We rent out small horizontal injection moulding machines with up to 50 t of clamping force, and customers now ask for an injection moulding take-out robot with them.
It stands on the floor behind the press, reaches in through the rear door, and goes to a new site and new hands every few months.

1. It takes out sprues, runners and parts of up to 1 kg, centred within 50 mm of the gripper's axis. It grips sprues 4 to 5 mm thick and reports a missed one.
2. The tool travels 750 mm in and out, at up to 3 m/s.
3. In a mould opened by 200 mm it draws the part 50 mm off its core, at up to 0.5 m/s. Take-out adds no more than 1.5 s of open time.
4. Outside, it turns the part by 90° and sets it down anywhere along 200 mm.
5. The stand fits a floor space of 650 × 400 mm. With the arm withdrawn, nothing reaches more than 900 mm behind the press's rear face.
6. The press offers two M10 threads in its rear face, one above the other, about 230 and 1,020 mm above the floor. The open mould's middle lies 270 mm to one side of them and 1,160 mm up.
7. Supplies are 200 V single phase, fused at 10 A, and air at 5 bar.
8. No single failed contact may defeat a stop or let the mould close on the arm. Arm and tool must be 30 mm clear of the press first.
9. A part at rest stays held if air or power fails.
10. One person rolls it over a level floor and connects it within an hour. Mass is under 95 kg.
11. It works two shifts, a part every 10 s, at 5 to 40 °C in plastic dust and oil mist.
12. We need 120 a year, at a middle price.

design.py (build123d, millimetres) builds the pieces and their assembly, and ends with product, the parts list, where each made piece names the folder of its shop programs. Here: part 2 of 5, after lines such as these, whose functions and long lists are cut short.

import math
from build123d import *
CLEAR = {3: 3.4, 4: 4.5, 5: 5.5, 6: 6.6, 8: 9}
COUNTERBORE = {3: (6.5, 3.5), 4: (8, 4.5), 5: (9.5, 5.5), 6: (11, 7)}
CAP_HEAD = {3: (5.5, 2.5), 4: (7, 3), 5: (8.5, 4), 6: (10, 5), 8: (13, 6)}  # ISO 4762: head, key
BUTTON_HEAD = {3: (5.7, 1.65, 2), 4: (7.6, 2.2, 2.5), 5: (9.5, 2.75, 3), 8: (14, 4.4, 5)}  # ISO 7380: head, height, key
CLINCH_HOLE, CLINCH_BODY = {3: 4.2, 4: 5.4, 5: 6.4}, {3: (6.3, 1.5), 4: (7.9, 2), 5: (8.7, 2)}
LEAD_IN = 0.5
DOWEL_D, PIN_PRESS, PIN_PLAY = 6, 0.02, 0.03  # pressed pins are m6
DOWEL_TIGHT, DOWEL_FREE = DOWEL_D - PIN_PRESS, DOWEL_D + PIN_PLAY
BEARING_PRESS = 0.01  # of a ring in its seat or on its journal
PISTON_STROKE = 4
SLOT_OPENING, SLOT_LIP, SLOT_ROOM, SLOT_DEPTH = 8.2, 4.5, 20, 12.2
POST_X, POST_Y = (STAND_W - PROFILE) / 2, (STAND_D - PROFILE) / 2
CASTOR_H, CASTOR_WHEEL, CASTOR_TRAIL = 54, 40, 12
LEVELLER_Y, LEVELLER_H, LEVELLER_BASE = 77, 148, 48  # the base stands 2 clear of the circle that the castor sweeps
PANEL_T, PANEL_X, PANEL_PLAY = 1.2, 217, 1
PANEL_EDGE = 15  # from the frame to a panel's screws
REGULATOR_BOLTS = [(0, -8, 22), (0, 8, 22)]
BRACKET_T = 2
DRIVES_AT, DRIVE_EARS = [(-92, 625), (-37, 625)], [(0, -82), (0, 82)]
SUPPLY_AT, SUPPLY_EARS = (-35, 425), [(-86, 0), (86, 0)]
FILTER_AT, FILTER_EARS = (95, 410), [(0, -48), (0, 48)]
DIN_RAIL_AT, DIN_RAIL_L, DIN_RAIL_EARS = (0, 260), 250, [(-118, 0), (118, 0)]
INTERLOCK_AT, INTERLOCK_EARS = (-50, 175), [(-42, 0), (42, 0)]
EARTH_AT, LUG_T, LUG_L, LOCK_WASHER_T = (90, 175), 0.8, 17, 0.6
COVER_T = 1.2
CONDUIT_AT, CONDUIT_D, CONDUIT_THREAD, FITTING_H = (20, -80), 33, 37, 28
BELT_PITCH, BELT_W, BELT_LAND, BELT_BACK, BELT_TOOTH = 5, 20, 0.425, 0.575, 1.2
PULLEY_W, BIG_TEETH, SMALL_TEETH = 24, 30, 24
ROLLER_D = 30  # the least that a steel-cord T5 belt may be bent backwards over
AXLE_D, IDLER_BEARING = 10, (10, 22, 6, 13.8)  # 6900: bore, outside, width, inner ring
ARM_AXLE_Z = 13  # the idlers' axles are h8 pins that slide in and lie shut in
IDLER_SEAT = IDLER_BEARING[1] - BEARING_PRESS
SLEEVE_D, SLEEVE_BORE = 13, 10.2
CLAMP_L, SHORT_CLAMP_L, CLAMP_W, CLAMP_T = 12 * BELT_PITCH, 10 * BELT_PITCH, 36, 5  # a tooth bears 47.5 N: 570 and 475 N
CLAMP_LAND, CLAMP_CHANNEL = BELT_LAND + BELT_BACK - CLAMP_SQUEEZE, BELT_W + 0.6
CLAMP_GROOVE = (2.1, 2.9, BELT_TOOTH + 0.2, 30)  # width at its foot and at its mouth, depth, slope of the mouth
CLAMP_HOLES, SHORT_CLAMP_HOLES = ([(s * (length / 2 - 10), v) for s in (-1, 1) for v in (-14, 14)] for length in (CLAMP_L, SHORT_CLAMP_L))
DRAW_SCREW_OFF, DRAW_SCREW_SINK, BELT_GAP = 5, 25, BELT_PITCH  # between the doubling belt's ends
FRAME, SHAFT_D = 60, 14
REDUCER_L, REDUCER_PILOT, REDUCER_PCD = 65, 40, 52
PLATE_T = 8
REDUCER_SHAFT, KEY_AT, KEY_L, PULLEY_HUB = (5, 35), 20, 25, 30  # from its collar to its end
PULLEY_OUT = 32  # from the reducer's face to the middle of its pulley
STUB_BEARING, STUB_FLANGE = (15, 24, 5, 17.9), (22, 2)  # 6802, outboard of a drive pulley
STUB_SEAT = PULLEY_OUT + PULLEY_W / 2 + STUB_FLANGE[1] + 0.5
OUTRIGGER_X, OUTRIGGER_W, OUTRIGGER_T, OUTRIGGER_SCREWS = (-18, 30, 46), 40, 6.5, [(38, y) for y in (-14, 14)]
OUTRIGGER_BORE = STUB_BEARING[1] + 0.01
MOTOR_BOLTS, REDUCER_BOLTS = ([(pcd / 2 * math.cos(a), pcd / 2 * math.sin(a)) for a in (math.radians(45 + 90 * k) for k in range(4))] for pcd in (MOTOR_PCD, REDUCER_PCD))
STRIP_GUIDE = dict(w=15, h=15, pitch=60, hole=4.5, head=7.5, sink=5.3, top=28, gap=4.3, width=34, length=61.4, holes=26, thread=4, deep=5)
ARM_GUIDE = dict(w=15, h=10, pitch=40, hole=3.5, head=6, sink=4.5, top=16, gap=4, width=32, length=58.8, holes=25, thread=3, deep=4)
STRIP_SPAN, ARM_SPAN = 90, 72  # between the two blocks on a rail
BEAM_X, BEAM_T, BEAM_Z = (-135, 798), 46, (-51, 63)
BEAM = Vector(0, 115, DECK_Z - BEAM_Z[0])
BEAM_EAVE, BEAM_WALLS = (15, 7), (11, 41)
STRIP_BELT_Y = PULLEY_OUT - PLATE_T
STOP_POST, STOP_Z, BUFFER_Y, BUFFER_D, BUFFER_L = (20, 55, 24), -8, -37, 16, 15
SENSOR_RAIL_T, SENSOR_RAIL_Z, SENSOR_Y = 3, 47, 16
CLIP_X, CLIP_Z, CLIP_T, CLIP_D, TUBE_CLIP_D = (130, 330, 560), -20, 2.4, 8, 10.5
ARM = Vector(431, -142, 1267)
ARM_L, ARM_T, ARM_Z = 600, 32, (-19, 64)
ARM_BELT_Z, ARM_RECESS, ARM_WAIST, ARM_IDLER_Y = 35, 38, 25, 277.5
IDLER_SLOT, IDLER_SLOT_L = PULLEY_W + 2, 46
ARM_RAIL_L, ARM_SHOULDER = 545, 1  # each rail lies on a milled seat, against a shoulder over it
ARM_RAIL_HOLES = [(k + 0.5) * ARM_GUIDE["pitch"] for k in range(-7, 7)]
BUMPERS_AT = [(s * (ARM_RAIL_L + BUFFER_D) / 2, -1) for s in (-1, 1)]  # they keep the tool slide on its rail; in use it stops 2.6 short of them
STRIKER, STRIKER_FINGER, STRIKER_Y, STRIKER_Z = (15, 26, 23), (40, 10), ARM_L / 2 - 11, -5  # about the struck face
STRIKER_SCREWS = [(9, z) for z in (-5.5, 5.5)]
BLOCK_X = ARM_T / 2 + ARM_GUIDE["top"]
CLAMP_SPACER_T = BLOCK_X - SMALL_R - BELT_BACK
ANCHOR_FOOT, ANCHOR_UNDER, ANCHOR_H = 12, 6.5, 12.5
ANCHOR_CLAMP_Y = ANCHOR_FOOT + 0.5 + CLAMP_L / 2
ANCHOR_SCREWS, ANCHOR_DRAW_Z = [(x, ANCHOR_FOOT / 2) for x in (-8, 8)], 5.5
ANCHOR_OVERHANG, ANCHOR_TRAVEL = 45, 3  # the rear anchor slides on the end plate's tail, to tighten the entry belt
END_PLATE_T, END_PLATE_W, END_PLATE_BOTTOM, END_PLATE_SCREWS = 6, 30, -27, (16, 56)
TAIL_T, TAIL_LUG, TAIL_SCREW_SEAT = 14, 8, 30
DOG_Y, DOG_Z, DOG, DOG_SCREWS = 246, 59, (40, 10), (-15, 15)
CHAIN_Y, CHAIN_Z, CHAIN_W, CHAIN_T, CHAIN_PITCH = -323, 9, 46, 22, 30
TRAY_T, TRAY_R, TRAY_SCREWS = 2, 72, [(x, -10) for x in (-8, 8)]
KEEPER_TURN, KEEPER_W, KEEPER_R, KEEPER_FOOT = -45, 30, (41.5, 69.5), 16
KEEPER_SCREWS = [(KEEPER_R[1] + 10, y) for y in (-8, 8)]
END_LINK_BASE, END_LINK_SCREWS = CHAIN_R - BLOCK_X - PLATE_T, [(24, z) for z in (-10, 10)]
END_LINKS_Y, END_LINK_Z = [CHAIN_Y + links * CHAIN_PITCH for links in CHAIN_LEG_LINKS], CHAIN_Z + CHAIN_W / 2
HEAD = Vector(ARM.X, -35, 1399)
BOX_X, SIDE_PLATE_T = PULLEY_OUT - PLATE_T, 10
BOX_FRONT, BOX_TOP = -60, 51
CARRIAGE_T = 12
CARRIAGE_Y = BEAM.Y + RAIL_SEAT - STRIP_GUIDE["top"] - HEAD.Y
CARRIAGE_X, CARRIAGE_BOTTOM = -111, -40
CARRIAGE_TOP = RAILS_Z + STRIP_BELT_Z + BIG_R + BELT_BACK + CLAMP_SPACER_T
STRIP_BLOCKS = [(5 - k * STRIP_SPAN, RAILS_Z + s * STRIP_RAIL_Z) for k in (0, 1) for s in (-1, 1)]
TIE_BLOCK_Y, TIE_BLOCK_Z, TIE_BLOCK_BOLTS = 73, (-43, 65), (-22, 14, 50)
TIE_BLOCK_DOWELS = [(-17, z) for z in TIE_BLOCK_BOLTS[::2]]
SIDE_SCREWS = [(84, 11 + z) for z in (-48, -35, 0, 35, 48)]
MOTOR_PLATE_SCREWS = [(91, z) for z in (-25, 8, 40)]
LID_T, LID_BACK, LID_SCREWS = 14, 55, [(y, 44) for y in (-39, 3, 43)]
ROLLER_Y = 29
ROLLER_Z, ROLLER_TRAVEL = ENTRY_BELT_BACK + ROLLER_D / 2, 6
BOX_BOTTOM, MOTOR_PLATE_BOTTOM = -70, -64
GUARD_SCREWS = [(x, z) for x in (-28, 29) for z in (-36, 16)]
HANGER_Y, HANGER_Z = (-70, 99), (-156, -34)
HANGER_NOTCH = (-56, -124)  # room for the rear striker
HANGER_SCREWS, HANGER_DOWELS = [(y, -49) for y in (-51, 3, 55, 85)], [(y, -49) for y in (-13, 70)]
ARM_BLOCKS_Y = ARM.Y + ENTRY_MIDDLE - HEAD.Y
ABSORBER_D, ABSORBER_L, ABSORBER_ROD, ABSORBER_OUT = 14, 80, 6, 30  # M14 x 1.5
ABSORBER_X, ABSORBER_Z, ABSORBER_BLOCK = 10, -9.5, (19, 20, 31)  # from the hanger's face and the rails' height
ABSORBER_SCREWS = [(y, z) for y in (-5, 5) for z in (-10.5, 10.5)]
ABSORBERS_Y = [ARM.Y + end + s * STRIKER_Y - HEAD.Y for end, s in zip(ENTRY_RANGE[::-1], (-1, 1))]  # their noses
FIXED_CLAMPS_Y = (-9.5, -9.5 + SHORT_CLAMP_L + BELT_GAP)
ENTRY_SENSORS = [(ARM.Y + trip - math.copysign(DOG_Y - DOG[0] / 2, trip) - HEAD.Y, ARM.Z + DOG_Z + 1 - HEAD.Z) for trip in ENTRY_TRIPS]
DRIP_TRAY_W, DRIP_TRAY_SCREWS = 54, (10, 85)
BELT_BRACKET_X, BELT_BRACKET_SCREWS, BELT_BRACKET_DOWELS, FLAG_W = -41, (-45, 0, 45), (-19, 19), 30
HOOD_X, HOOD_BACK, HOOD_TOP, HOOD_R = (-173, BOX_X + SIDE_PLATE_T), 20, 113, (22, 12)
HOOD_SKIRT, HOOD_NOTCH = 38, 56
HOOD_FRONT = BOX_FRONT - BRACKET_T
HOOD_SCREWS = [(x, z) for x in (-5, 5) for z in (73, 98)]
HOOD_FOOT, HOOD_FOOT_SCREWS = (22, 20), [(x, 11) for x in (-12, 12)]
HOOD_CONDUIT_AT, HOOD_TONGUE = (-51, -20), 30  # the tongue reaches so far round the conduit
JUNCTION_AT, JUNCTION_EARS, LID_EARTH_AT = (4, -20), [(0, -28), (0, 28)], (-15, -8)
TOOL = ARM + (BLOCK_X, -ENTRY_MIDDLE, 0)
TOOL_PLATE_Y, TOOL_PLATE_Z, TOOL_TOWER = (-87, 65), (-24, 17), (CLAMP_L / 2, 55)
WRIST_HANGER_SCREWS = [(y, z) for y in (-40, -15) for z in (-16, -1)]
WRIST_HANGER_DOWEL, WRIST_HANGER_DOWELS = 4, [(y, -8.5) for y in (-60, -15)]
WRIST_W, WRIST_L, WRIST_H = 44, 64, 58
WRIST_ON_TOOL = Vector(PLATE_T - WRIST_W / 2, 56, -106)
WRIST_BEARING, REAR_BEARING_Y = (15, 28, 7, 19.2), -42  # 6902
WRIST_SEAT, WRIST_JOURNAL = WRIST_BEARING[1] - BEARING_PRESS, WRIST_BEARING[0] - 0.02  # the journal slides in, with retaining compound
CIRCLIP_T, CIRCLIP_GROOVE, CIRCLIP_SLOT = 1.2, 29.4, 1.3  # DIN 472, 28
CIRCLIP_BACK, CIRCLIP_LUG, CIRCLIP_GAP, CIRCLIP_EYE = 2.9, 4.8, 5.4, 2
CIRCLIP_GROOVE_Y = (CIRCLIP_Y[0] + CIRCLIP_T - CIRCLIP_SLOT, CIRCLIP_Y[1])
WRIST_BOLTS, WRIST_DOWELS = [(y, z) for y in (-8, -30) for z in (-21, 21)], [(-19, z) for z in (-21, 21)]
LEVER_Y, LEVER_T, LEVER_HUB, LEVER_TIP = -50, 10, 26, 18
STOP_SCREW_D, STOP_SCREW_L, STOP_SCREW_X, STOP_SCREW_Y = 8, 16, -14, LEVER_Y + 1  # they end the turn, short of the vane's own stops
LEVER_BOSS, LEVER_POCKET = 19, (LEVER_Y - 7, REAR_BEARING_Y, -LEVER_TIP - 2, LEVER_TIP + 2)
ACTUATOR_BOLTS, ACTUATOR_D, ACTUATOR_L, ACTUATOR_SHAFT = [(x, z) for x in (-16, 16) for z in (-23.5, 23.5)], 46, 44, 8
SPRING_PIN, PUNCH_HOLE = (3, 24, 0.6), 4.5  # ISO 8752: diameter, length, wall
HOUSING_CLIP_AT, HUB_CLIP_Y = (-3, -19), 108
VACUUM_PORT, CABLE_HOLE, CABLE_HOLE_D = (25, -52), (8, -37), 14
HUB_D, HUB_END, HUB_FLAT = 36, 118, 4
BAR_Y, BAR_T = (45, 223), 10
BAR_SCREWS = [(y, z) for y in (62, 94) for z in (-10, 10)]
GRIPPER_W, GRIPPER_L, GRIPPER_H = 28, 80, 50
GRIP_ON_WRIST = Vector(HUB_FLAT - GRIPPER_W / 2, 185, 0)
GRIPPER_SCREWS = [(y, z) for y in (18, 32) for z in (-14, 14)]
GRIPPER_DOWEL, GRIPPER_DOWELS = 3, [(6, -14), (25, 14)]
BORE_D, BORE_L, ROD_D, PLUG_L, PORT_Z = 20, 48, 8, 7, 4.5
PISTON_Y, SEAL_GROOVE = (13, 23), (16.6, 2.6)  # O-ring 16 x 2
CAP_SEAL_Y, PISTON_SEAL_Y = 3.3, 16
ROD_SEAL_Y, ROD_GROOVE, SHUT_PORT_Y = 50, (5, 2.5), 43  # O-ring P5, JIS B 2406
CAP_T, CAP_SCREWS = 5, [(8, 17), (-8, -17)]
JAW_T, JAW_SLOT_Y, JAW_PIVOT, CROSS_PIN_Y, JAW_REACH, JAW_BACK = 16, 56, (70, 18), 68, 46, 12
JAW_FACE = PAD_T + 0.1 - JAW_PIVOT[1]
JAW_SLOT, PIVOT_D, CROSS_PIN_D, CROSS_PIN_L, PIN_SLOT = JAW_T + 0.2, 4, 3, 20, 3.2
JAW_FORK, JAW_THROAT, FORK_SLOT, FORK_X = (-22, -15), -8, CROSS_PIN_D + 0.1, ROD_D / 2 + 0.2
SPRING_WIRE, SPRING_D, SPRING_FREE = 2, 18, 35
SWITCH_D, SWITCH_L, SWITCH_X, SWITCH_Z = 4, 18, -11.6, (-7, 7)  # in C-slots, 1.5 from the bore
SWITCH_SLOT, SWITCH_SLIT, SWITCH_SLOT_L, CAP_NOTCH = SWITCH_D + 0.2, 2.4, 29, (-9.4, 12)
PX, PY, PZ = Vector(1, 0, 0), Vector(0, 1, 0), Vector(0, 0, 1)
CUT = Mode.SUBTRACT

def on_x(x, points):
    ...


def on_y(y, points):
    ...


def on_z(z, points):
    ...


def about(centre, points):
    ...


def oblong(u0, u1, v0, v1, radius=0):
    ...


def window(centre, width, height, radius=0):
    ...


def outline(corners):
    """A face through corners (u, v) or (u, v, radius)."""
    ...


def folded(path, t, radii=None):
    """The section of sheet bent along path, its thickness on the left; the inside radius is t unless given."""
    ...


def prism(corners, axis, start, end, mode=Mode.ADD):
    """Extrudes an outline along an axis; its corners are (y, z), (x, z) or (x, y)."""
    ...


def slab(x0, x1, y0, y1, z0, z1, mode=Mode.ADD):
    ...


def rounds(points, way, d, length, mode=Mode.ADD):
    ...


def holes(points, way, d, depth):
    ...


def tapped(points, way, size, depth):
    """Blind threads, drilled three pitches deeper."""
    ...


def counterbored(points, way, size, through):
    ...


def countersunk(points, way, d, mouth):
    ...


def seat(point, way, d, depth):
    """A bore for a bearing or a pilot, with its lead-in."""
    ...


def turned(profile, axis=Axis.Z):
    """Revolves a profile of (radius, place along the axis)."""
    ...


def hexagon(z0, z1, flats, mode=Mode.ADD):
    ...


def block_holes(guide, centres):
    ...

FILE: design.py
# ======== Belt fittings

def clamp_grooves(length):
    return [(k + 0.5) * BELT_PITCH - length / 2 for k in range(length // BELT_PITCH)]


def toothed_clamp(length, screws_at):
    """A groove for each T5 tooth locks the belt, which runs along x; the screws squeeze its back until they draw up on the lands beside it."""
    foot, mouth, depth, slope = CLAMP_GROOVE
    lean = math.tan(math.radians(slope))
    with BuildPart() as clamp:
        slab(-length / 2, length / 2, -CLAMP_W / 2, CLAMP_W / 2, -CLAMP_T, CLAMP_LAND)
        slab(-length / 2, length / 2, -CLAMP_CHANNEL / 2, CLAMP_CHANNEL / 2, 0, CLAMP_LAND, CUT)
        for width, deep, taper in ((mouth + 2 * lean * CLAMP_LAND, (mouth - foot) / 2 / lean, slope), (foot, depth, 0)):
            with BuildSketch(Plane.XY.offset(CLAMP_LAND)):
                with Locations(*[(x, 0) for x in clamp_grooves(length)]):
                    SlotCenterToCenter(BELT_W, width, rotation=90)
            extrude(amount=-CLAMP_LAND - deep, taper=taper, mode=CUT)
        holes(on_z(CLAMP_LAND, screws_at), -PZ, 4, CLAMP_T + CLAMP_LAND)
    return clamp.part


def make_belt_clamp():
    return toothed_clamp(CLAMP_L, CLAMP_HOLES)


def make_short_clamp():
    return toothed_clamp(SHORT_CLAMP_L, SHORT_CLAMP_HOLES)


def make_clamp_spacer():
    with BuildPart() as spacer:
        prism(window((0, 0), CLAMP_L, CLAMP_W, 1), "z", 0, CLAMP_SPACER_T)
        holes(on_z(0, CLAMP_HOLES), PZ, CLEAR[4], CLAMP_SPACER_T)
    return spacer.part


def make_draw_spacer():
    """Two face each other, one on each end of the doubling belt; a screw through each draws the other toward it."""
    half, level = SHORT_CLAMP_L / 2, CLAMP_SPACER_T / 2
    with BuildPart() as spacer:
        prism(window((0, 0), SHORT_CLAMP_L, CLAMP_W, 1), "z", 0, CLAMP_SPACER_T)
        holes(on_z(0, SHORT_CLAMP_HOLES), PZ, CLEAR[4], CLAMP_SPACER_T)
        holes([(-half, DRAW_SCREW_OFF, level)], PX, CLEAR[4], SHORT_CLAMP_L)
        holes([(-half, DRAW_SCREW_OFF, level)], PX, COUNTERBORE[4][0], DRAW_SCREW_SINK)
        tapped([(half, -DRAW_SCREW_OFF, level)], -PX, 4, 16)
    return spacer.part


def make_belt_anchor():
    with BuildPart() as anchor:
        prism(oblong(-CLAMP_W / 2, CLAMP_W / 2, 0, ANCHOR_CLAMP_Y + CLAMP_L / 2, 1), "z", 0, ANCHOR_H)
        slab(-CLAMP_W / 2, CLAMP_W / 2, ANCHOR_FOOT, ANCHOR_CLAMP_Y + CLAMP_L / 2, 0, ANCHOR_UNDER, CUT)
        counterbored(on_z(ANCHOR_H, ANCHOR_SCREWS), -PZ, 5, ANCHOR_H)
        tapped([(0, 0, ANCHOR_DRAW_Z)], PY, 4, ANCHOR_FOOT + 2)  # for the draw screw
        holes([(v, ANCHOR_CLAMP_Y + u, ANCHOR_H) for u, v in CLAMP_HOLES], -PZ, CLEAR[4], ANCHOR_H)
    return anchor.part


def make_roller():
    r, h, seat_r, depth = ROLLER_D / 2, PULLEY_W / 2, IDLER_SEAT / 2, IDLER_BEARING[2]
    half = [(IDLER_BEARING[1] / 2 - 1, h - depth), (seat_r, h - depth), (seat_r, h - LEAD_IN), (seat_r + LEAD_IN, h), (r - LEAD_IN, h), (r, h - LEAD_IN)]
    with BuildPart() as roller:
        turned(half + [(u, -v) for u, v in half[::-1]])
    return roller.part


def make_roller_axle():
    r = (AXLE_D - 0.02) / 2
    with BuildPart() as axle:
        turned([(0, -BOX_X), (r - LEAD_IN, -BOX_X), (r, LEAD_IN - BOX_X), (r, BOX_X - LEAD_IN), (r - LEAD_IN, BOX_X), (0, BOX_X)])
        for s in (-1, 1):
            tapped([(0, 0, s * BOX_X)], PZ * -s, 5, 13)
    return axle.part


def sleeve(length):  # bears on a bearing's inner ring only
    with BuildPart() as ring:
        rounds([(0, 0, 0)], PZ, SLEEVE_D, length)
        holes([(0, 0, 0)], PZ, SLEEVE_BORE, length)
    return ring.part


def make_bearing_sleeve():
    return sleeve(PULLEY_W - 2 * IDLER_BEARING[2])


def make_idler_sleeve():
    return sleeve(BEAM_WALLS[1] - STRIP_BELT_Y - PULLEY_W / 2)


def make_pulley_stub():
    """Holds a drive pulley on its shaft, and runs in the outboard bearing."""
    face, (flange, t), spigot, journal = PULLEY_OUT + PULLEY_W / 2, STUB_FLANGE, SHAFT_D / 2, (STUB_BEARING[0] + BEARING_PRESS) / 2
    start, end = REDUCER_SHAFT[1] + 1, STUB_SEAT + STUB_BEARING[2] + LEAD_IN
    with BuildPart() as stub:
        turned([(0, start), (spigot - LEAD_IN, start), (spigot, start + LEAD_IN), (spigot, face), (flange / 2, face), (flange / 2, face + t), (journal + 1.2, face + t), (journal + 1.2, STUB_SEAT),
                (journal, STUB_SEAT), (journal, end - LEAD_IN), (journal - LEAD_IN, end), (0, end)])
        counterbored([(0, 0, end)], -PZ, 5, end - start)
    return stub.part


def make_outrigger():
    """Reaches round a drive pulley, and takes half of the belt's pull off the reducer; it finds its place on the bearing before it is screwed tight."""
    (tip, post, back), top = OUTRIGGER_X, STUB_SEAT + OUTRIGGER_T
    with BuildPart() as outrigger:
        prism([(post, PLATE_T), (back, PLATE_T), (back, top, 3), (tip, top, 1), (tip, STUB_SEAT, 1), (post, STUB_SEAT, 6.5)], "y", -OUTRIGGER_W / 2, OUTRIGGER_W / 2)
        seat((0, 0, STUB_SEAT), PZ, OUTRIGGER_BORE, OUTRIGGER_T)
        tapped(on_z(PLATE_T, OUTRIGGER_SCREWS), PZ, 5, 13.5)
    return outrigger.part


# ======== Carriage

CARRIAGE_FRONT = CARRIAGE_Y - CARRIAGE_T
ROLLERS_AT = [(s * ROLLER_Y, ROLLER_Z) for s in (-1, 1)]
FIXED_BLOCKS = [(ARM_BLOCKS_Y + s * ARM_SPAN / 2, ARM.Z - HEAD.Z) for s in (-1, 1)]
FIXED_CLAMPS = [(y, ARM.Z + ARM_BELT_Z - HEAD.Z) for y in FIXED_CLAMPS_Y]
FIXED_LINK_SCREWS = about((ARM.Y + END_LINKS_Y[1] - HEAD.Y, ARM.Z + END_LINK_Z - HEAD.Z), END_LINK_SCREWS)
ABSORBER_BLOCKS = [(y - s * (ABSORBER_OUT + ABSORBER_BLOCK[1] / 2), ARM.Z + ABSORBER_Z - HEAD.Z) for y, s in zip(ABSORBERS_Y, (-1, 1))]
# The belt draws the rollers' screws against the upper ends of their slots, which sets the rollers square.
ROLLER_SLOTS = [(y, z - (ROLLER_TRAVEL + CLEAR[5] - 5) / 2) for y, z in ROLLERS_AT]
STRIP_CLAMPS = [(BELT_BRACKET_X + s * CLAMP_L / 2, BEAM.Y + STRIP_BELT_Y - HEAD.Y) for s in (-1, 1)]  # one for each end of the belt
STRIP_CLAMP_HOLES = [p for at in STRIP_CLAMPS for p in about(at, CLAMP_HOLES)]
BELT_BRACKET_FEET, BELT_BRACKET_PINS = ([(BELT_BRACKET_X + x, CARRIAGE_Y - CARRIAGE_T / 2) for x in xs] for xs in (BELT_BRACKET_SCREWS, BELT_BRACKET_DOWELS))


def upright_slot(centre, width, travel=ROLLER_TRAVEL):
    return window(centre, width, width + travel, width / 2)


def make_carriage_plate():
    with BuildPart() as plate:
        prism(oblong(CARRIAGE_X, BOX_X, CARRIAGE_BOTTOM, CARRIAGE_TOP, 1), "y", CARRIAGE_FRONT, CARRIAGE_Y)
        counterbored(on_y(CARRIAGE_FRONT, block_holes(STRIP_GUIDE, STRIP_BLOCKS)), PY, 4, CARRIAGE_T)
        holes([(0, CARRIAGE_FRONT, z) for z in TIE_BLOCK_BOLTS], PY, 6, CARRIAGE_T)
        holes(on_y(CARRIAGE_FRONT, TIE_BLOCK_DOWELS), PY, DOWEL_TIGHT, CARRIAGE_T)
        tapped(on_z(CARRIAGE_TOP, BELT_BRACKET_FEET), -PZ, 5, 13.5)
        holes(on_z(CARRIAGE_TOP, BELT_BRACKET_PINS), -PZ, DOWEL_TIGHT, 10)
    return plate.part


def make_tie_block():
    with BuildPart() as block:
        prism(oblong(-BOX_X, BOX_X, *TIE_BLOCK_Z, 1), "y", TIE_BLOCK_Y, CARRIAGE_FRONT)
        counterbored([(0, TIE_BLOCK_Y, z) for z in TIE_BLOCK_BOLTS], PY, 6, CARRIAGE_FRONT - TIE_BLOCK_Y)
        holes(on_y(CARRIAGE_FRONT, TIE_BLOCK_DOWELS), -PY, DOWEL_FREE, 10)
        tapped(on_x(BOX_X, SIDE_SCREWS), -PX, 5, 13)
        tapped(on_x(-BOX_X, MOTOR_PLATE_SCREWS), PX, 5, 13)
    return block.part


def make_belt_bracket():
    """Reaches over the beam to the belt; its tail is the flag of the strip sensors."""
    belt_y, tail = STRIP_CLAMPS[0][1], BEAM.Y + BEAM_T + SENSOR_Y + 8 - HEAD.Y
    foot, neck, near, far = BELT_BRACKET_SCREWS[-1] + 8, CLAMP_L / 2 + 5, belt_y - CLAMP_W / 2 - 2, belt_y + CLAMP_W / 2 + 2
    half = [(foot, CARRIAGE_FRONT - 2, 3), (foot, CARRIAGE_Y + 2, 3), (neck, CARRIAGE_Y + 8, 6), (neck, near, 6), (CLAMP_L, near, 3), (CLAMP_L, far, 3), (FLAG_W / 2, far, 4), (FLAG_W / 2, tail, 2)]
    with BuildPart() as bracket:
        prism([(BELT_BRACKET_X + x, y, r) for x, y, r in half] + [(BELT_BRACKET_X - x, y, r) for x, y, r in half[::-1]], "z", 0, PLATE_T)
        holes(on_z(0, STRIP_CLAMP_HOLES), PZ, CLEAR[4], PLATE_T)
        holes(on_z(0, BELT_BRACKET_FEET), PZ, CLEAR[5], PLATE_T)
        holes(on_z(0, BELT_BRACKET_PINS), PZ, DOWEL_FREE, PLATE_T)
    return bracket.part


def make_side_plate():
    outer = BOX_X + SIDE_PLATE_T
    with BuildPart() as plate:
        prism([(BOX_FRONT, BOX_BOTTOM, 1), (58, BOX_BOTTOM, 1), (58, TIE_BLOCK_Z[0], 6), (CARRIAGE_Y, TIE_BLOCK_Z[0], 1), (CARRIAGE_Y, 74, 1), (45, 74, 1), (45, BOX_TOP, 6), (BOX_FRONT, BOX_TOP, 1)], "x", BOX_X, outer)
        counterbored(on_x(outer, SIDE_SCREWS), -PX, 5, SIDE_PLATE_T)
        counterbored(on_x(outer, LID_SCREWS), -PX, 4, SIDE_PLATE_T)
        prism(upright_slot((0, 0), 9, 10), "x", BOX_X, outer, CUT)  # a key reaches the pulley's screw
        for at in ROLLER_SLOTS:
            prism(upright_slot(at, CLEAR[5]), "x", BOX_X, outer, CUT)
            prism(upright_slot(at, COUNTERBORE[5][0]), "x", outer - COUNTERBORE[5][1], outer, CUT)
        tapped(on_y(BOX_FRONT, [p for p in GUARD_SCREWS if p[0] > 0]), PY, 3, 8)
    return plate.part


def make_motor_plate():
    outer = -BOX_X - PLATE_T
    with BuildPart() as plate:
        prism(oblong(BOX_FRONT, CARRIAGE_FRONT, MOTOR_PLATE_BOTTOM, BOX_TOP, 1), "x", outer, -BOX_X)
        seat((outer, 0, 0), PX, REDUCER_PILOT, PLATE_T)
        holes(on_x(outer, REDUCER_BOLTS + MOTOR_PLATE_SCREWS + OUTRIGGER_SCREWS), PX, CLEAR[5], PLATE_T)
        holes(on_x(outer, LID_SCREWS), PX, CLEAR[4], PLATE_T)
        holes(on_x(outer, HANGER_SCREWS), PX, 5, PLATE_T)
        holes(on_x(outer, HANGER_DOWELS), PX, DOWEL_TIGHT, PLATE_T)
        for at in ROLLER_SLOTS:
            prism(upright_slot(at, CLEAR[5]), "x", outer, -BOX_X, CUT)
        tapped(on_y(BOX_FRONT, [p for p in GUARD_SCREWS if p[0] < 0]), PY, 3, 8)
    return plate.part


def make_box_lid():
    with BuildPart() as lid:
        prism(oblong(-BOX_X, BOX_X, BOX_FRONT, LID_BACK, 1), "z", BOX_TOP - LID_T, BOX_TOP)
        for s in (-1, 1):
            tapped(on_x(s * BOX_X, LID_SCREWS), PX * -s, 4, 10)
        holes(on_z(BOX_TOP, about(JUNCTION_AT, JUNCTION_EARS)), -PZ, 3, LID_T)
        holes(on_z(BOX_TOP, [LID_EARTH_AT, *about((0, HOOD_BACK), HOOD_FOOT_SCREWS)]), -PZ, 5, LID_T)
    return lid.part


def make_arm_hanger():
    inner, outer, (back, front), (bottom, top), (heel, step) = -BLOCK_X, -BLOCK_X - PLATE_T, HANGER_Y, HANGER_Z, HANGER_NOTCH
    with BuildPart() as plate:
        prism([(heel, bottom, 2), (front, bottom, 2), (front, top, 2), (back, top, 2), (back, step, 2), (heel, step, 6.5)], "x", outer, inner)
        counterbored(on_x(outer, block_holes(ARM_GUIDE, FIXED_BLOCKS)), PX, 3, PLATE_T)
        holes(on_x(outer, HANGER_SCREWS), PX, CLEAR[5], PLATE_T)
        holes(on_x(outer, HANGER_DOWELS), PX, DOWEL_FREE, PLATE_T)
        holes(on_x(outer, ENTRY_SENSORS), PX, 8, PLATE_T)
        holes(on_x(outer, FIXED_LINK_SCREWS + [p for at in ABSORBER_BLOCKS for p in about(at, ABSORBER_SCREWS)]), PX, 4, PLATE_T)
        holes(on_x(outer, about(FIXED_CLAMPS[0], SHORT_CLAMP_HOLES)), PX, CLEAR[4], PLATE_T)
        for at in about(FIXED_CLAMPS[1], SHORT_CLAMP_HOLES):  # the draw screws slide this end of the doubling belt, and these screws lock it
            prism(window(at, CLEAR[4] + BELT_PITCH, CLEAR[4], CLEAR[4] / 2), "x", outer, inner, CUT)
        for at in ROLLER_SLOTS:
            prism(upright_slot(at, 11), "x", outer, inner, CUT)
        tapped([(outer + PLATE_T / 2, y, HANGER_Z[0]) for y in DRIP_TRAY_SCREWS], PZ, 3, 5)
    return plate.part


def make_absorber_block():
    t, length, h = ABSORBER_BLOCK
    with BuildPart() as block:
        prism(window((0, 0), length, h, 1), "x", -t, 0)
        holes([(-ABSORBER_X, -length / 2, 0)], PY, ABSORBER_D, length)
        holes(on_x(0, ABSORBER_SCREWS), -PX, CLEAR[4], t)
    return block.part


def make_drip_tray():
    with BuildPart() as tray:
        prism(oblong(-PLATE_T / 2, DRIP_TRAY_W - PLATE_T / 2, *HANGER_Y, 3), "z", -BRACKET_T, 0)
        holes([(0, y, 0) for y in DRIP_TRAY_SCREWS], -PZ, CLEAR[3], BRACKET_T)
    return tray.part


def make_pulley_guard():
    left, right, gate = -BOX_X - PLATE_T, BOX_X + SIDE_PLATE_T, CLAMP_W / 2 + 2
    with BuildPart() as guard:
        prism([(left, BOX_BOTTOM, 1), (-gate, BOX_BOTTOM, 1), (-gate, -49, 2), (gate, -49, 2), (gate, BOX_BOTTOM, 1), (right, BOX_BOTTOM, 1), (right, BOX_TOP), (right - 2, BOX_TOP), (right - 2, HOOD_NOTCH + 4), (18, HOOD_NOTCH + 4, 2),
               (18, HOOD_TOP - 7, 2), (-18, HOOD_TOP - 7, 2), (-18, HOOD_NOTCH + 4, 2), (left, HOOD_NOTCH + 4, 1)], "y", -BRACKET_T, 0)
        holes(on_y(0, GUARD_SCREWS), -PY, CLEAR[3], BRACKET_T)
        holes(on_y(0, HOOD_SCREWS), -PY, CLINCH_HOLE[3], BRACKET_T)
    return guard.part


def hood_top():
    return [(HOOD_X[1], HOOD_TOP, HOOD_R[1]), (HOOD_X[0], HOOD_TOP, HOOD_R[0])]


def make_hood_shell():
    with BuildPart() as shell:
        prism(folded([(HOOD_X[1], BOX_TOP), (HOOD_X[1], HOOD_TOP), (HOOD_X[0], HOOD_TOP), (HOOD_X[0], HOOD_SKIRT)], COVER_T, [r - COVER_T for r in HOOD_R[::-1]]), "y", HOOD_FRONT, HOOD_BACK)
        # open to the back, so that the hood slides off to the front and leaves the conduit standing
        x, y, half = *HOOD_CONDUIT_AT, HOOD_TONGUE + 0.5
        prism(oblong(x - half, x + half, y - half, HOOD_BACK + 5, 2), "z", HOOD_TOP - COVER_T, HOOD_TOP, CUT)
    return shell.part


def make_hood_front():
    step = -BOX_X - PLATE_T
    with BuildPart() as front:
        prism([(HOOD_X[0], HOOD_SKIRT), (step, HOOD_SKIRT, 1), (step, HOOD_NOTCH, 1), (HOOD_X[1], HOOD_NOTCH), *hood_top()], "y", -COVER_T, 0)
        holes(on_y(0, HOOD_SCREWS), -PY, CLEAR[3], COVER_T)
    return front.part


def make_hood_back():
    """Stays on the carriage; its tongue lies in the hood's roof and carries the conduit."""
    t, (half, reach), (x, y) = BRACKET_T, HOOD_FOOT, HOOD_CONDUIT_AT
    hem, root = BOX_TOP + 3 * t, HOOD_TOP - 3 * t
    with BuildPart() as back:
        prism([(HOOD_X[0], HOOD_SKIRT), (-100, HOOD_SKIRT, 2), (-100, 75, 6), (-40, 75, 6), (-40, hem, 2), (HOOD_X[1], hem), *hood_top()], "y", 0, t)
        slab(x - HOOD_TONGUE - t, x + HOOD_TONGUE + t, 0, t, root, HOOD_TOP, CUT)
        prism(folded([(t, root), (t, HOOD_TOP), (y - HOOD_TONGUE + 1 - HOOD_BACK, HOOD_TOP)], t), "x", x - HOOD_TONGUE, x + HOOD_TONGUE)
        holes([(x, y - HOOD_BACK, HOOD_TOP)], -PZ, CONDUIT_THREAD + 0.5, t)
        prism(folded([(0, hem), (0, BOX_TOP), (reach, BOX_TOP)], t), "x", -half, half)
        holes(on_z(BOX_TOP, HOOD_FOOT_SCREWS), PZ, CLEAR[5], t)
    return back.part


# ======== Arm

def arm_section(stock=0):
    """As extruded, the rails' seats and shoulders have stock on them."""
    w, waist, low, high = ARM_T / 2, ARM_WAIST / 2, ARM_BELT_Z - ARM_RECESS / 2, ARM_BELT_Z + ARM_RECESS / 2
    rib, edge = w + ARM_SHOULDER, ARM_GUIDE["w"] / 2 - stock
    pad = [(w, ARM_Z[0] + 2, 0), (w + stock, ARM_Z[0] + 3, 0)] if stock else []
    half = [(w, ARM_Z[0], 1), *pad, (w + stock, edge, 0), (rib, edge, 0), (rib, low, 0.5), (waist, low, 0.5), (waist, high, 0.5), (w, high, 0.5), (w, ARM_Z[1], 1)]
    with BuildSketch() as section:
        add(outline(half + [(-x, z, r) for x, z, r in half[::-1]]))
        add(outline(oblong(6 - w, w - 6, ARM_Z[0] + 4, low - 6, 2)), mode=CUT)
        add(outline(window((0, ARM_BELT_Z), ARM_WAIST - 7, IDLER_SLOT, 0.5)), mode=CUT)
    return section.face()


def make_arm():
    end = ARM_L / 2
    with BuildPart() as arm:
        prism(arm_section(), "y", -end, end)
        for s in (-1, 1):
            prism(window((s * end, ARM_BELT_Z), 2 * IDLER_SLOT_L, IDLER_SLOT, 6), "x", -ARM_T, ARM_T, CUT)
            holes([(s * ARM_T / 2, y, 0) for y in ARM_RAIL_HOLES], PX * -s, 3, 7)
            holes([(-ARM_T / 2, s * (STRIKER_Y - y), STRIKER_Z + z) for y, z in STRIKER_SCREWS], PX, 5, 7)
            holes([(0, s * ARM_IDLER_Y, ARM_Z[1])], -PZ, AXLE_D, ARM_Z[1] - ARM_AXLE_Z)
            tapped([(-ARM_T / 2, s * DOG_Y + y, DOG_Z) for y in DOG_SCREWS], PX, 3, 7)
        holes(on_x(ARM_T / 2, BUMPERS_AT), -PX, 4, 7)
        tapped([(x, end - y, ARM_Z[1]) for x, y in ANCHOR_SCREWS], -PZ, 5, 10)
        tapped([(0, -end, z) for z in END_PLATE_SCREWS], PY, 4, 11)
    return arm.part

TAIL_LUG_Y = -ANCHOR_OVERHANG - ANCHOR_TRAVEL


def make_arm_end_plate():
    """Its tail, inside the chain's bend, carries the rear anchor and the lug for that anchor's draw screw."""
    top, under, tip = ARM_Z[1], ARM_Z[1] - TAIL_T, TAIL_LUG_Y - TAIL_LUG
    with BuildPart() as plate:
        prism([(0, END_PLATE_BOTTOM), (0, top), (TAIL_LUG_Y, top), (TAIL_LUG_Y, top + ANCHOR_H, 1), (tip, top + ANCHOR_H, 1), (tip, under, 1), (-END_PLATE_T, under, 12), (-END_PLATE_T, END_PLATE_BOTTOM, 1)],
              "x", -END_PLATE_W / 2, END_PLATE_W / 2)
        holes([(0, 0, z) for z in END_PLATE_SCREWS], -PY, CLEAR[4], -tip)
        holes([(0, tip, END_PLATE_SCREWS[1])], PY, COUNTERBORE[4][0], -tip - TAIL_SCREW_SEAT)
        holes([(0, tip, top + ANCHOR_DRAW_Z)], PY, CLEAR[4], TAIL_LUG)
        for x, y in ANCHOR_SCREWS:
            prism(window((x, y - ANCHOR_OVERHANG), CLEAR[5], CLEAR[5] + 2 * ANCHOR_TRAVEL, CLEAR[5] / 2), "z", under, top, CUT)
        holes(on_y(0, TRAY_SCREWS), -PY, 4, END_PLATE_T)
    return plate.part


def make_striker():
    """Its finger reaches out past the hanger to a shock absorber, which comes from +y."""
    (t, length, h), (reach, thick) = STRIKER, STRIKER_FINGER
    with BuildPart() as striker:
        prism([(0, -thick), (0, length - thick), (-t, length - thick, 1), (-t, 0, 4.5), (-reach, 0, 1), (-reach, -thick, 1)], "z", -h / 2, h / 2)
        counterbored(on_x(-t, STRIKER_SCREWS), PX, 5, t)
    return striker.part


def make_sensor_dog():
    with BuildPart() as dog:
        prism(window((0, 0), *DOG, 1), "x", -BRACKET_T, 0)
        holes([(0, y, 0) for y in DOG_SCREWS], -PX, CLEAR[3], BRACKET_T)
    return dog.part


def make_chain_tray():
    """Carries the chain's bend; from there each leg spans to its end link, on the chain's side plates."""
    r, neck, centre = TRAY_R, -12, CHAIN_Y + ARM_L / 2 + END_PLATE_T
    with BuildPart() as tray:
        prism(folded([(0, -18), (0, CHAIN_Z), (neck, CHAIN_Z)], TRAY_T), "x", -END_PLATE_W / 2, END_PLATE_W / 2)
        prism([(r, neck, 3), (-r, neck, 3), (-r, centre - r, r), (r, centre - r, 20)], "z", CHAIN_Z - TRAY_T, CHAIN_Z)
        holes(on_y(0, TRAY_SCREWS), -PY, CLEAR[4], TRAY_T)
        holes([(Pos(0, centre, CHAIN_Z) * Rot(0, 0, KEEPER_TURN) * Pos(x, y)).position for x, y in KEEPER_SCREWS], -PZ, 3, TRAY_T)
    return tray.part


def make_chain_keeper():
    """From the bend's centre on the tray; it hooks over the chain, and keeps the bend in its place."""
    (inner, outer), top = KEEPER_R, CHAIN_W + 1.5
    with BuildPart() as keeper:
        prism(folded([(inner, top - 12), (inner, top), (outer, top), (outer, 0), (outer + KEEPER_FOOT, 0)], BRACKET_T), "y", -KEEPER_W / 2, KEEPER_W / 2)
        holes(on_z(0, KEEPER_SCREWS), PZ, CLEAR[3], BRACKET_T)
    return keeper.part


# ======== Tool slide and wrist

TOOL_BLOCKS = [(s * ARM_SPAN / 2, 0) for s in (-1, 1)]
TOOL_LINK_SCREWS = about((ARM.Y + END_LINKS_Y[0] - TOOL.Y, END_LINK_Z), END_LINK_SCREWS)
WRIST_AT = (WRIST_ON_TOOL.Y, WRIST_ON_TOOL.Z)


def make_tool_plate():
    (back, front), (bottom, top), (half, peak) = TOOL_PLATE_Y, TOOL_PLATE_Z, TOOL_TOWER
    with BuildPart() as plate:
        prism([(back, bottom, 2), (front, bottom, 2), (front, top, 2), (half, top, 6), (half, peak, 2), (back, peak, 2)], "x", 0, PLATE_T)
        counterbored(on_x(PLATE_T, block_holes(ARM_GUIDE, TOOL_BLOCKS)), -PX, 3, PLATE_T)
        holes(on_x(0, about((0, ARM_BELT_Z), CLAMP_HOLES)), PX, CLEAR[4], PLATE_T)
        holes(on_x(0, WRIST_HANGER_SCREWS + TOOL_LINK_SCREWS), PX, 4, PLATE_T)
        holes(on_x(0, WRIST_HANGER_DOWELS), PX, WRIST_HANGER_DOWEL - PIN_PRESS, PLATE_T)
    return plate.part


def make_wrist_hanger():
    front, back, bottom, top = WRIST_ON_TOOL.Y, WRIST_ON_TOOL.Y - WRIST_L, WRIST_ON_TOOL.Z - WRIST_H / 2, TOOL_PLATE_Z[0]
    with BuildPart() as hanger:
        prism([(-66, 5, 2), (-66, -27, 4), (back, -62, 8), (back, bottom, 2), (front, bottom, 2), (front, top, 2), (back, top, 6), (back, 5, 2)], "x", 0, PLATE_T)
        holes(on_x(0, WRIST_HANGER_SCREWS), PX, CLEAR[4], PLATE_T)
        holes(on_x(0, WRIST_HANGER_DOWELS), PX, WRIST_HANGER_DOWEL + PIN_PLAY, PLATE_T)
        holes(on_x(0, about(WRIST_AT, WRIST_BOLTS) + [VACUUM_PORT]), PX, 5, PLATE_T)
        holes(on_x(0, about(WRIST_AT, WRIST_DOWELS)), PX, DOWEL_FREE, PLATE_T)
        seat((PLATE_T, *CABLE_HOLE), -PX, CABLE_HOLE_D, PLATE_T)
    return hanger.part


def make_wrist_housing():
    with BuildPart() as housing:
        prism(window((0, 0), WRIST_W, WRIST_H), "y", -WRIST_L, 0)
        seat((0, 0, 0), -PY, WRIST_SEAT, WRIST_L)  # one bore for both bearings and the actuator's pilot
        countersunk([(0, -WRIST_L, 0)], PY, WRIST_SEAT, WRIST_SEAT + 2 * LEAD_IN)
        holes([(0, y, 0) for y in CIRCLIP_GROOVE_Y], PY, CIRCLIP_GROOVE, CIRCLIP_SLOT)
        prism(oblong(*LEVER_POCKET, 5), "x", -WRIST_W / 2, 0, CUT)  # the stop lever swings here
        for s in (-1, 1):
            holes([(STOP_SCREW_X, STOP_SCREW_Y, s * WRIST_H / 2)], PZ * -s, STOP_SCREW_D, 11)
        holes(on_x(-WRIST_W / 2, WRIST_BOLTS), PX, CLEAR[5], WRIST_W)
        holes(on_x(WRIST_W / 2, WRIST_DOWELS), -PX, DOWEL_TIGHT, 10)
        holes([(WRIST_W / 2, LEVER_Y, 0)], -PX, PUNCH_HOLE, WRIST_W / 2)  # the lever is backed, and its pin driven out, through here
        tapped(on_y(-WRIST_L, ACTUATOR_BOLTS), PY, 4, 7)
        tapped(on_z(WRIST_H / 2, [HOUSING_CLIP_AT]), -PZ, 4, 7)
    return housing.part


def make_wrist_shaft():
    r, hub, end = WRIST_JOURNAL / 2, HUB_D / 2, LEVER_Y - LEVER_T / 2 - 1
    with BuildPart() as shaft:
        turned([(0, end), (r - LEAD_IN, end), (r, end + LEAD_IN), (r, 0), (9.5, 0), (9.5, 1), (hub - LEAD_IN, 1), (hub, 1 + LEAD_IN), (hub, HUB_END - LEAD_IN), (hub - LEAD_IN, HUB_END), (0, HUB_END)], Axis.Y)
        holes([(0, end, 0)], PY, ACTUATOR_SHAFT, 19)
        slab(HUB_FLAT, hub, BAR_Y[0], HUB_END, -hub, hub, CUT)
        tapped(on_x(HUB_FLAT, BAR_SCREWS), -PX, 4, 12)
        holes([(-r, LEVER_Y, 0)], PX, SPRING_PIN[0], 2 * r)  # one pin goes through lever, shaft and the actuator's shaft
        tapped([(-hub, HUB_CLIP_Y, 0)], PX, 4, 7)
    return shaft.part


def make_stop_lever():
    tip, face = LEVER_TIP, 2 * (LEVER_TIP + STOP_SCREW_X)
    with BuildPart() as lever:
        with BuildSketch(Plane.XZ.offset(LEVER_T / 2)) as shape:
            Circle(LEVER_HUB / 2)
            add(outline([(-tip, -tip), (face - tip, -tip), (0, -face), (-face, 0), (-tip, face - tip)]))
            fillet([v for v in shape.vertices() if abs(math.hypot(v.X, v.Y) - LEVER_HUB / 2) < 0.01 and v.X < 0 and v.Y < 0], 5)
        extrude(amount=-LEVER_T)
        rounds([(0, LEVER_T / 2, 0)], PY, LEVER_BOSS, REAR_BEARING_Y - LEVER_Y - LEVER_T / 2)
        holes([(0, -LEVER_T / 2, 0)], PY, WRIST_BEARING[0], 2 * LEVER_T)
        holes([(-tip, 0, 0)], PX, SPRING_PIN[0], 2 * tip)
    return lever.part


GRIPPER_AT = (GRIP_ON_WRIST.Y, 0)


def make_gripper_bar():
    """Its end lies against the shoulder of the wrist shaft's flat."""
    with BuildPart() as bar:
        prism(oblong(*BAR_Y, -HUB_D / 2, HUB_D / 2, 1), "x", HUB_FLAT, HUB_FLAT + BAR_T)
        counterbored(on_x(HUB_FLAT + BAR_T, BAR_SCREWS), -PX, 4, BAR_T)
        tapped(on_x(HUB_FLAT, about(GRIPPER_AT, GRIPPER_SCREWS)), PX, 3, 6.5)
        holes(on_x(HUB_FLAT, about(GRIPPER_AT, GRIPPER_DOWELS)), PX, GRIPPER_DOWEL + PIN_PLAY, 6.5)
    return bar.part


# ======== Gripper

JAW_PIVOTS = [(JAW_PIVOT[0], s * JAW_PIVOT[1]) for s in (1, -1)]


def make_gripper_body():
    x, z = GRIPPER_W / 2, GRIPPER_H / 2
    with BuildPart() as body:
        prism(window((0, 0), GRIPPER_W, GRIPPER_H), "y", 0, GRIPPER_L)
        slab(-JAW_SLOT / 2, JAW_SLOT / 2, JAW_SLOT_Y, GRIPPER_L, -z, z, CUT)
        seat((0, 0, 0), PY, BORE_D, BORE_L)
        seat((0, BORE_L, 0), PY, ROD_D, JAW_SLOT_Y - BORE_L)
        tapped(on_y(0, CAP_SCREWS), PY, 3, 6)
        holes(on_x(-x, JAW_PIVOTS), PX, PIVOT_D - PIN_PRESS, GRIPPER_W)
        # the cross pin's end runs in this slot, so that the piston can't turn
        prism(window((CROSS_PIN_Y + PISTON_STROKE / 2, 0), PIN_SLOT + PISTON_STROKE + 1, PIN_SLOT, PIN_SLOT / 2), "x", -x, 0, CUT)
        holes(on_x(x, GRIPPER_DOWELS), -PX, GRIPPER_DOWEL - PIN_PRESS, 6.5)
        counterbored(on_x(-x, GRIPPER_SCREWS), PX, 3, GRIPPER_W)
        holes([(-x, SHUT_PORT_Y, 0)], PX, 5, x)  # M5 air port, ahead of the piston's seal
        for level in SWITCH_Z:
            holes([(SWITCH_X, 0, level)], PY, SWITCH_SLOT, SWITCH_SLOT_L)
            prism(oblong(-SWITCH_SLIT, SWITCH_SLOT_L - 1, level - SWITCH_SLIT / 2, level + SWITCH_SLIT / 2, SWITCH_SLIT / 2), "x", -x, SWITCH_X, CUT)
    return body.part


def seal_groove(r, y, groove=SEAL_GROOVE):
    root, half = groove[0] / 2, groove[1] / 2
    return [(r, y - half), (root, y - half), (root, y + half), (r, y + half)]


def make_gripper_cap():
    r = (BORE_D - 0.06) / 2
    with BuildPart() as cap:
        turned([(0, 0), (r, 0), *seal_groove(r, CAP_SEAL_Y), (r, PLUG_L - LEAD_IN), (r - LEAD_IN, PLUG_L), (0, PLUG_L)], Axis.Y)
        rounds([(0, 0, 0)], -PY, GRIPPER_H - 2, CAP_T)
        slab(-GRIPPER_W / 2 + 1, GRIPPER_W / 2 - 1, -CAP_T, PLUG_L, -GRIPPER_H, GRIPPER_H, Mode.INTERSECT)
        prism(oblong(-GRIPPER_W, CAP_NOTCH[0], -CAP_NOTCH[1], CAP_NOTCH[1], 3.5), "y", -CAP_T, 0.3, CUT)  # the switches slide in past it
        holes(on_y(0, CAP_SCREWS), -PY, CLEAR[3], CAP_T)
        holes([(0, -CAP_T, PORT_Z)], PY, 5, 6)  # M5 air port
        holes([(0, -CAP_T, PORT_Z)], PY, 4.2, CAP_T + PLUG_L)
    return cap.part


def make_piston():
    r, rod, (back, front), collar, end = (BORE_D - 0.08) / 2, (ROD_D - 0.06) / 2, PISTON_Y, BORE_L - PISTON_STROKE, CROSS_PIN_Y + 5
    with BuildPart() as piston:
        turned([(0, PLUG_L), (ROD_D / 2, PLUG_L), (ROD_D / 2, back), (r, back), *seal_groove(r, PISTON_SEAL_Y), (r, front - LEAD_IN), (r - LEAD_IN, front),
                (6.5, front), (6.5, collar), (rod, collar), *seal_groove(rod, ROD_SEAL_Y, ROD_GROOVE), (rod, end - LEAD_IN), (rod - LEAD_IN, end), (0, end)], Axis.Y)
        holes([(-ROD_D, CROSS_PIN_Y, 0)], PX, CROSS_PIN_D - PIN_PRESS, 2 * ROD_D)
    return piston.part


def make_jaw():
    """About its pivot; the fork at the side takes the piston's cross pin."""
    face, pin, half, (tip, root) = JAW_FACE, CROSS_PIN_Y - JAW_PIVOT[0], FORK_SLOT / 2, JAW_FORK
    with BuildPart() as jaw:
        prism([(-7, tip, 1), (pin - half, tip), (pin - half, root, half), (pin + half, root, half), (pin + half, tip), (3, tip, 1), (3, JAW_THROAT, 4.5), (20, JAW_THROAT, 4.5), (26, face, 1), (JAW_REACH, face, 1),
               (JAW_REACH, JAW_BACK, 2), (2, JAW_BACK, 3), (-7, 8, 3)], "x", -JAW_T / 2, JAW_T / 2)
        slab(-JAW_T / 2, FORK_X, -8, 11, tip, JAW_THROAT, CUT)
        holes([(-JAW_T / 2, 0, 0)], PX, PIVOT_D + 0.05, JAW_T)
    return jaw.part


def make_jaw_spring():
    with BuildPart() as spring:
        rounds([(0, 0, 0)], PZ, SPRING_D, BORE_L - PISTON_Y[1])
        holes([(0, 0, 0)], PZ, SPRING_D - 2 * SPRING_WIRE, BORE_L - PISTON_Y[1])
    return spring.part


# ======== Standard parts

def shank(d, length):
    tip = min(0.12 * d, 0.6)
    return [(0, -length), (d / 2 - tip, -length), (d / 2, tip - length)]


def make_cap_screw(d, length):
    head, key = CAP_HEAD[d]
    with BuildPart() as screw:
        turned([*shank(d, length), (d / 2, 0), (head / 2, 0), (head / 2, 0.9 * d), (head / 2 - 0.1 * d, d), (0, d)])
        hexagon(0.45 * d, d, key, CUT)
    return screw.part


def make_button_screw(d, length):
    head, height, key = BUTTON_HEAD[d]
    with BuildPart() as screw:
        turned([*shank(d, length), (d / 2, 0), (head / 2, 0), (head / 2, 0.15 * height), (0.42 * head, 0.7 * height, 0.2 * d), (0.21 * head, height), (0, height)])
        hexagon(0.4 * height, height, key, CUT)
    return screw.part


def make_sunk_screw(d, length):
    with BuildPart() as screw:
        turned([*shank(d, length), (d / 2, -0.62 * d), (1.12 * d, 0), (0, 0)])
        hexagon(-0.44 * d, 0, 5, CUT)
    return screw.part


def make_set_screw(d, length):
    with BuildPart() as screw:
        turned([*shank(d, length), (d / 2, 0), (0, 0)])
        hexagon(-0.39 * length, 0, d / 2, CUT)
    return screw.part


def make_stop_screw(d, length):
    with BuildPart() as screw:
        turned([(0, -length), (0.38 * d, -length), (0.38 * d, 2 - length), (d / 2, 2 - length), (d / 2, 0), (0, 0)])  # the tip is urethane
        hexagon(-0.25 * length, 0, d / 2, CUT)
    return screw.part


def make_spring_pin():
    d, length, wall = SPRING_PIN
    with BuildPart() as pin:
        turned([(d / 2 - wall, 0), (d / 2 - wall / 2, 0), (d / 2, wall), (d / 2, length - wall), (d / 2 - wall / 2, length), (d / 2 - wall, length)])
        slab(0, d, -0.3 * wall, 0.3 * wall, 0, length, CUT)
    return pin.part


def make_nut(d, flats, height):
    with BuildPart() as nut:
        hexagon(0, height, flats)
        holes([(0, 0, 0)], PZ, d, height)
    return nut.part


def make_ring(bore, outside, height):
    with BuildPart() as ring:
        rounds([(0, 0, 0)], PZ, outside, height)
        holes([(0, 0, 0)], PZ, bore, height)
    return ring.part


def make_dowel(d, length):
    tip = 0.1 * d
    with BuildPart() as pin:
        turned([(0, 0), (d / 2 - tip, 0), (d / 2, tip), (d / 2, length - tip), (d / 2 - tip, length), (0, length)])
    return pin.part


def make_clinch_nut(d):
    (body, height), r = CLINCH_BODY[d], CLINCH_HOLE[d] / 2
    with BuildPart() as nut:
        turned([(d / 2, -0.9), (r, -0.9), (r, 0), (body / 2, 0), (body / 2, height), (d / 2, height)])
    return nut.part


def make_stud(d, length):
    with BuildPart() as stud:
        turned([*[(r, -z) for r, z in shank(d, length)], (d / 2, 0), (0, 0)])
    return stud.part


def make_lock_washer():
    with BuildPart() as washer:
        with BuildSketch():
            Circle(5)
            Circle(5.3 / 2, mode=CUT)
            with PolarLocations(5, 11):
                Rectangle(2.4, 0.6, mode=CUT)
        extrude(amount=LOCK_WASHER_T)
    return washer.part


def make_ring_lug():
    """The wire leaves along +x."""
    with BuildPart() as lug:
        rounds([(0, 0, 0)], PZ, 9, LUG_T)
        slab(0, 9, -2, 2, 0, LUG_T)
        rounds([(8, 0, 2)], PX, 4.6, LUG_L - 8)
        holes([(LUG_L, 0, 2)], -PX, 3, 7)
        holes([(0, 0, 0)], PZ, 5.3, LUG_T)
    return lug.part


def make_inner_ring(bearing):
    bore, _, width, inner = bearing
    return make_ring(bore, inner, width)


def make_outer_ring(bearing):
    """With its balls and seals."""
    _, outside, width, inner = bearing
    r, seal, land = outside / 2, inner / 2 + 0.05, outside / 2 - 1.6
    with BuildPart() as ring:
        turned([(seal, 0.3), (land, 0.3), (land, 0), (r, 0), (r, width), (land, width), (land, width - 0.3), (seal, width - 0.3)])
    return ring.part


def make_o_ring(bore, cord):
    with BuildPart() as ring:
        Torus((bore + cord) / 2, cord / 2)
    return ring.part


def make_key():
    with BuildPart() as key:
        prism(window((0, KEY_AT), 5, KEY_L, 2.5), "x", SHAFT_D / 2 - 3, SHAFT_D / 2 + 2)
    return key.part


def make_slot_nut():
    with BuildPart() as nut:
        prism([(-6.75, 0), (-6.75, -4), (-4.35, -6.4), (4.35, -6.4), (6.75, -4), (6.75, 0), (3.9, 0), (3.9, 1.2), (-3.9, 1.2), (-3.9, 0)], "x", -8, 14)
        holes([(0, 0, 1.2)], -PZ, 8, 8)
    return nut.part


def make_buffer(floor):
    with BuildPart() as buffer:
        turned([(CLEAR[4] / 2, 0), (BUFFER_D / 2, 0), (BUFFER_D / 2, BUFFER_L, 1), (4, BUFFER_L), (4, floor), (CLEAR[4] / 2, floor)])
    return buffer.part


def make_circlip():
    outer = CIRCLIP_GROOVE / 2
    eye = (CIRCLIP_GAP / 2 + CIRCLIP_EYE, CIRCLIP_LUG - CIRCLIP_EYE / 2 - outer)
    with BuildPart() as circlip:
        with BuildSketch():
            Circle(outer)
            with Locations((0, -0.2 * CIRCLIP_BACK)):
                Circle(outer - 0.8 * CIRCLIP_BACK, mode=CUT)
            with Locations(*[(s * eye[0], eye[1]) for s in (-1, 1)]):
                Circle(CIRCLIP_EYE + 0.2)
                Circle(CIRCLIP_EYE / 2, mode=CUT)
            Circle(outer, mode=Mode.INTERSECT)
            Rectangle(CIRCLIP_GAP, CIRCLIP_GROOVE, align=(Align.CENTER, Align.MAX), mode=CUT)
        extrude(amount=CIRCLIP_T)
    return circlip.part


def make_cable_clip(d, eye):
    with BuildPart() as clip:
        slab(-5, 5, 0, CLIP_T, eye[1] + 2, 5)
        rounds(on_x(-5, [eye]), PX, 2 * eye[0] - 0.2, 10)
        holes(on_x(-5, [eye]), PX, d, 10)
        holes([(0, 0, 0)], PY, CLEAR[4], CLIP_T)
    return clip.part


# ======== Bought units of the stand

def make_castor_stem():
    with BuildPart() as stem:
        turned([*[(r, -z) for r, z in shank(8, 30)], (4, 0), (8, 0), (8, -3), (4, -3), (4, -11.05), (6, -11.05), (6, -12.5), (0, -12.5)])
    return stem.part


def make_castor_fork():
    axle = CASTOR_WHEEL / 2 - CASTOR_H
    with BuildPart() as fork:
        turned([(0, -3), (15, -3, 1), (15, -9, 1), (0, -9)])
        prism([(-13, -9), (14, -9), (CASTOR_TRAIL + 6, axle - 5, 5), (CASTOR_TRAIL - 6, axle - 5, 5), (-13, -14)], "y", -11, 11)
        slab(-20, 40, -9, 9, -CASTOR_H, -11, CUT)
        holes([(0, 0, -3)], -PZ, 8.1, 8)
        rounds([(CASTOR_TRAIL, -12.5, axle)], PY, 6, 25)
    return fork.part


def make_castor_wheel():
    r = CASTOR_WHEEL / 2
    half = [(3.05, 8.8), (6, 8.8), (7, 5), (r - 6, 5), (r - 5, 8), (r, 8, 3)]
    with BuildPart() as wheel:
        turned(half + [(p[0], -p[1], *p[2:]) for p in half[::-1]], Axis.Y)
    return wheel.part


def make_levelling_foot():
    with BuildPart() as foot:
        turned([(0, 0), (LEVELLER_BASE / 2, 0), (LEVELLER_BASE / 2, 3), (15, 15, 6), (6, 19), (6, LEVELLER_H - 1), (5, LEVELLER_H), (0, LEVELLER_H)])
        hexagon(20, 29, 18)
    return foot.part


CLIP_FACE = PANEL_X - PANEL_T - POST_X


def make_panel_clip():
    """Turns a quarter to lock in a slot, which runs along x."""
    with BuildPart() as clip:
        slab(-10, 10, -CLIP_FACE, CLIP_FACE, 0, 24)
        slab(-4, 4, -4, 4, -SLOT_LIP, 0)
        slab(-4, 4, -7, 7, -SLOT_LIP - 3, -SLOT_LIP)
        holes([(0, -CLIP_FACE, PANEL_EDGE)], PY, 4, 2 * CLIP_FACE)
    return clip.part


def make_regulator():
    with BuildPart() as unit:
        slab(-3, 0, -14, 14, -14, 28)
        prism(oblong(-36, -3, -15, 15, 4), "z", -14, 12)
        rounds([(-21, 0, -14)], -PZ, 26, 38)  # filter bowl
        rounds([(-21, 0, -52)], -PZ, 8, 8)
        rounds([(-21, 0, 12)], PZ, 22, 5)  # knob
        rounds([(-36, 0, 0)], -PX, 22, 5)  # gauge
        rounds([(-21, -24, 0)], PY, 14, 48)  # G1/4 inlet and outlet
        holes([(-21, -24, 0)], PY, 8, 48)
        holes(REGULATOR_BOLTS, -PX, CLEAR[4], 3)
    return unit.part


def make_dump_valve():
    with BuildPart() as valve:
        slab(-3, 0, -14, 14, -14, 28)
        prism(oblong(-33, -3, -15, 15, 3), "z", -14, 12)
        rounds([(-21, 0, -14)], -PZ, 14, 26)  # silencer on the exhaust
        slab(-32, -10, -11, 11, 12, 17)  # solenoid pilot
        rounds([(-33, 0, 0)], -PX, 18, 6)  # shut-off knob, which takes a padlock
        rounds([(-21, -22, 0)], PY, 14, 44)
        holes([(-21, -22, 0)], PY, 8, 44)
        holes(REGULATOR_BOLTS, -PX, CLEAR[4], 3)
    return valve.part


# ======== Bought units of the cabinet; most stand on y = 0 and face -y

def eared_case(width, height, depth, ears):
    with BuildPart() as case:
        prism(window((0, 0), width, height, 1), "y", -depth, 0)
        (x0, z0), (x1, z1) = ears
        prism(oblong(x0 - 6, x1 + 6, z0 - 6, z1 + 6, 2), "y", -2, 0)
        holes(on_y(0, ears), -PY, CLEAR[4], 2)
    return case.part


def make_servo_drive():
    with BuildPart() as drive:
        add(eared_case(45, 150, 130, DRIVE_EARS))
        for k in range(6):  # cooling fins
            slab(10, 22.5, -12 - 16 * k, -22 - 16 * k, -75, 75, CUT)
        for z, height in ((45, 36), (0, 30), (-45, 36)):  # sockets for mains, command and motor
            slab(-18, -4, -140, -130, z - height / 2, z + height / 2)
        slab(4, 16, -138, -130, -58, -38)  # encoder socket
    return drive.part


def make_power_supply():
    with BuildPart() as supply:
        add(eared_case(159, 97, 30, SUPPLY_EARS))
        slab(62, 79.5, -30, -14, -36, 36, CUT)  # terminal row
    return supply.part


def make_noise_filter():
    return eared_case(50, 82, 40, FILTER_EARS)


def make_din_rail():
    """Top hat rail 35 x 7.5, EN 60715."""
    with BuildPart() as rail:
        prism([(0, -13.5), (0, 13.5), (-6.5, 13.5), (-6.5, 17.5), (-7.5, 17.5), (-7.5, 12.5), (-1, 12.5), (-1, -12.5), (-7.5, -12.5), (-7.5, -17.5), (-6.5, -17.5), (-6.5, -13.5)], "x", -DIN_RAIL_L / 2, DIN_RAIL_L / 2)
        holes(on_y(0, DIN_RAIL_EARS), -PY, CLEAR[4], 1)
    return rail.part


def din_module(width, height, depth):
    with BuildPart() as module:
        slab(-width / 2, width / 2, -depth + 14, -4, -height / 2, height / 2)
        slab(-width / 2, width / 2, -depth, -4, 12 - height / 2, height / 2 - 12)
        slab(-width / 2, width / 2, -7.5, -4, -14.5, 14.5, CUT)
        slab(-width / 2, width / 2, -7.5, -6.5, -17.5, 17.5, CUT)
    return module.part


def make_contactor():
    return din_module(45, 58, 62)


def make_safety_relay():
    return din_module(45, 100, 115)


def make_interlock_relays():
    return eared_case(70, 44, 45, INTERLOCK_EARS)
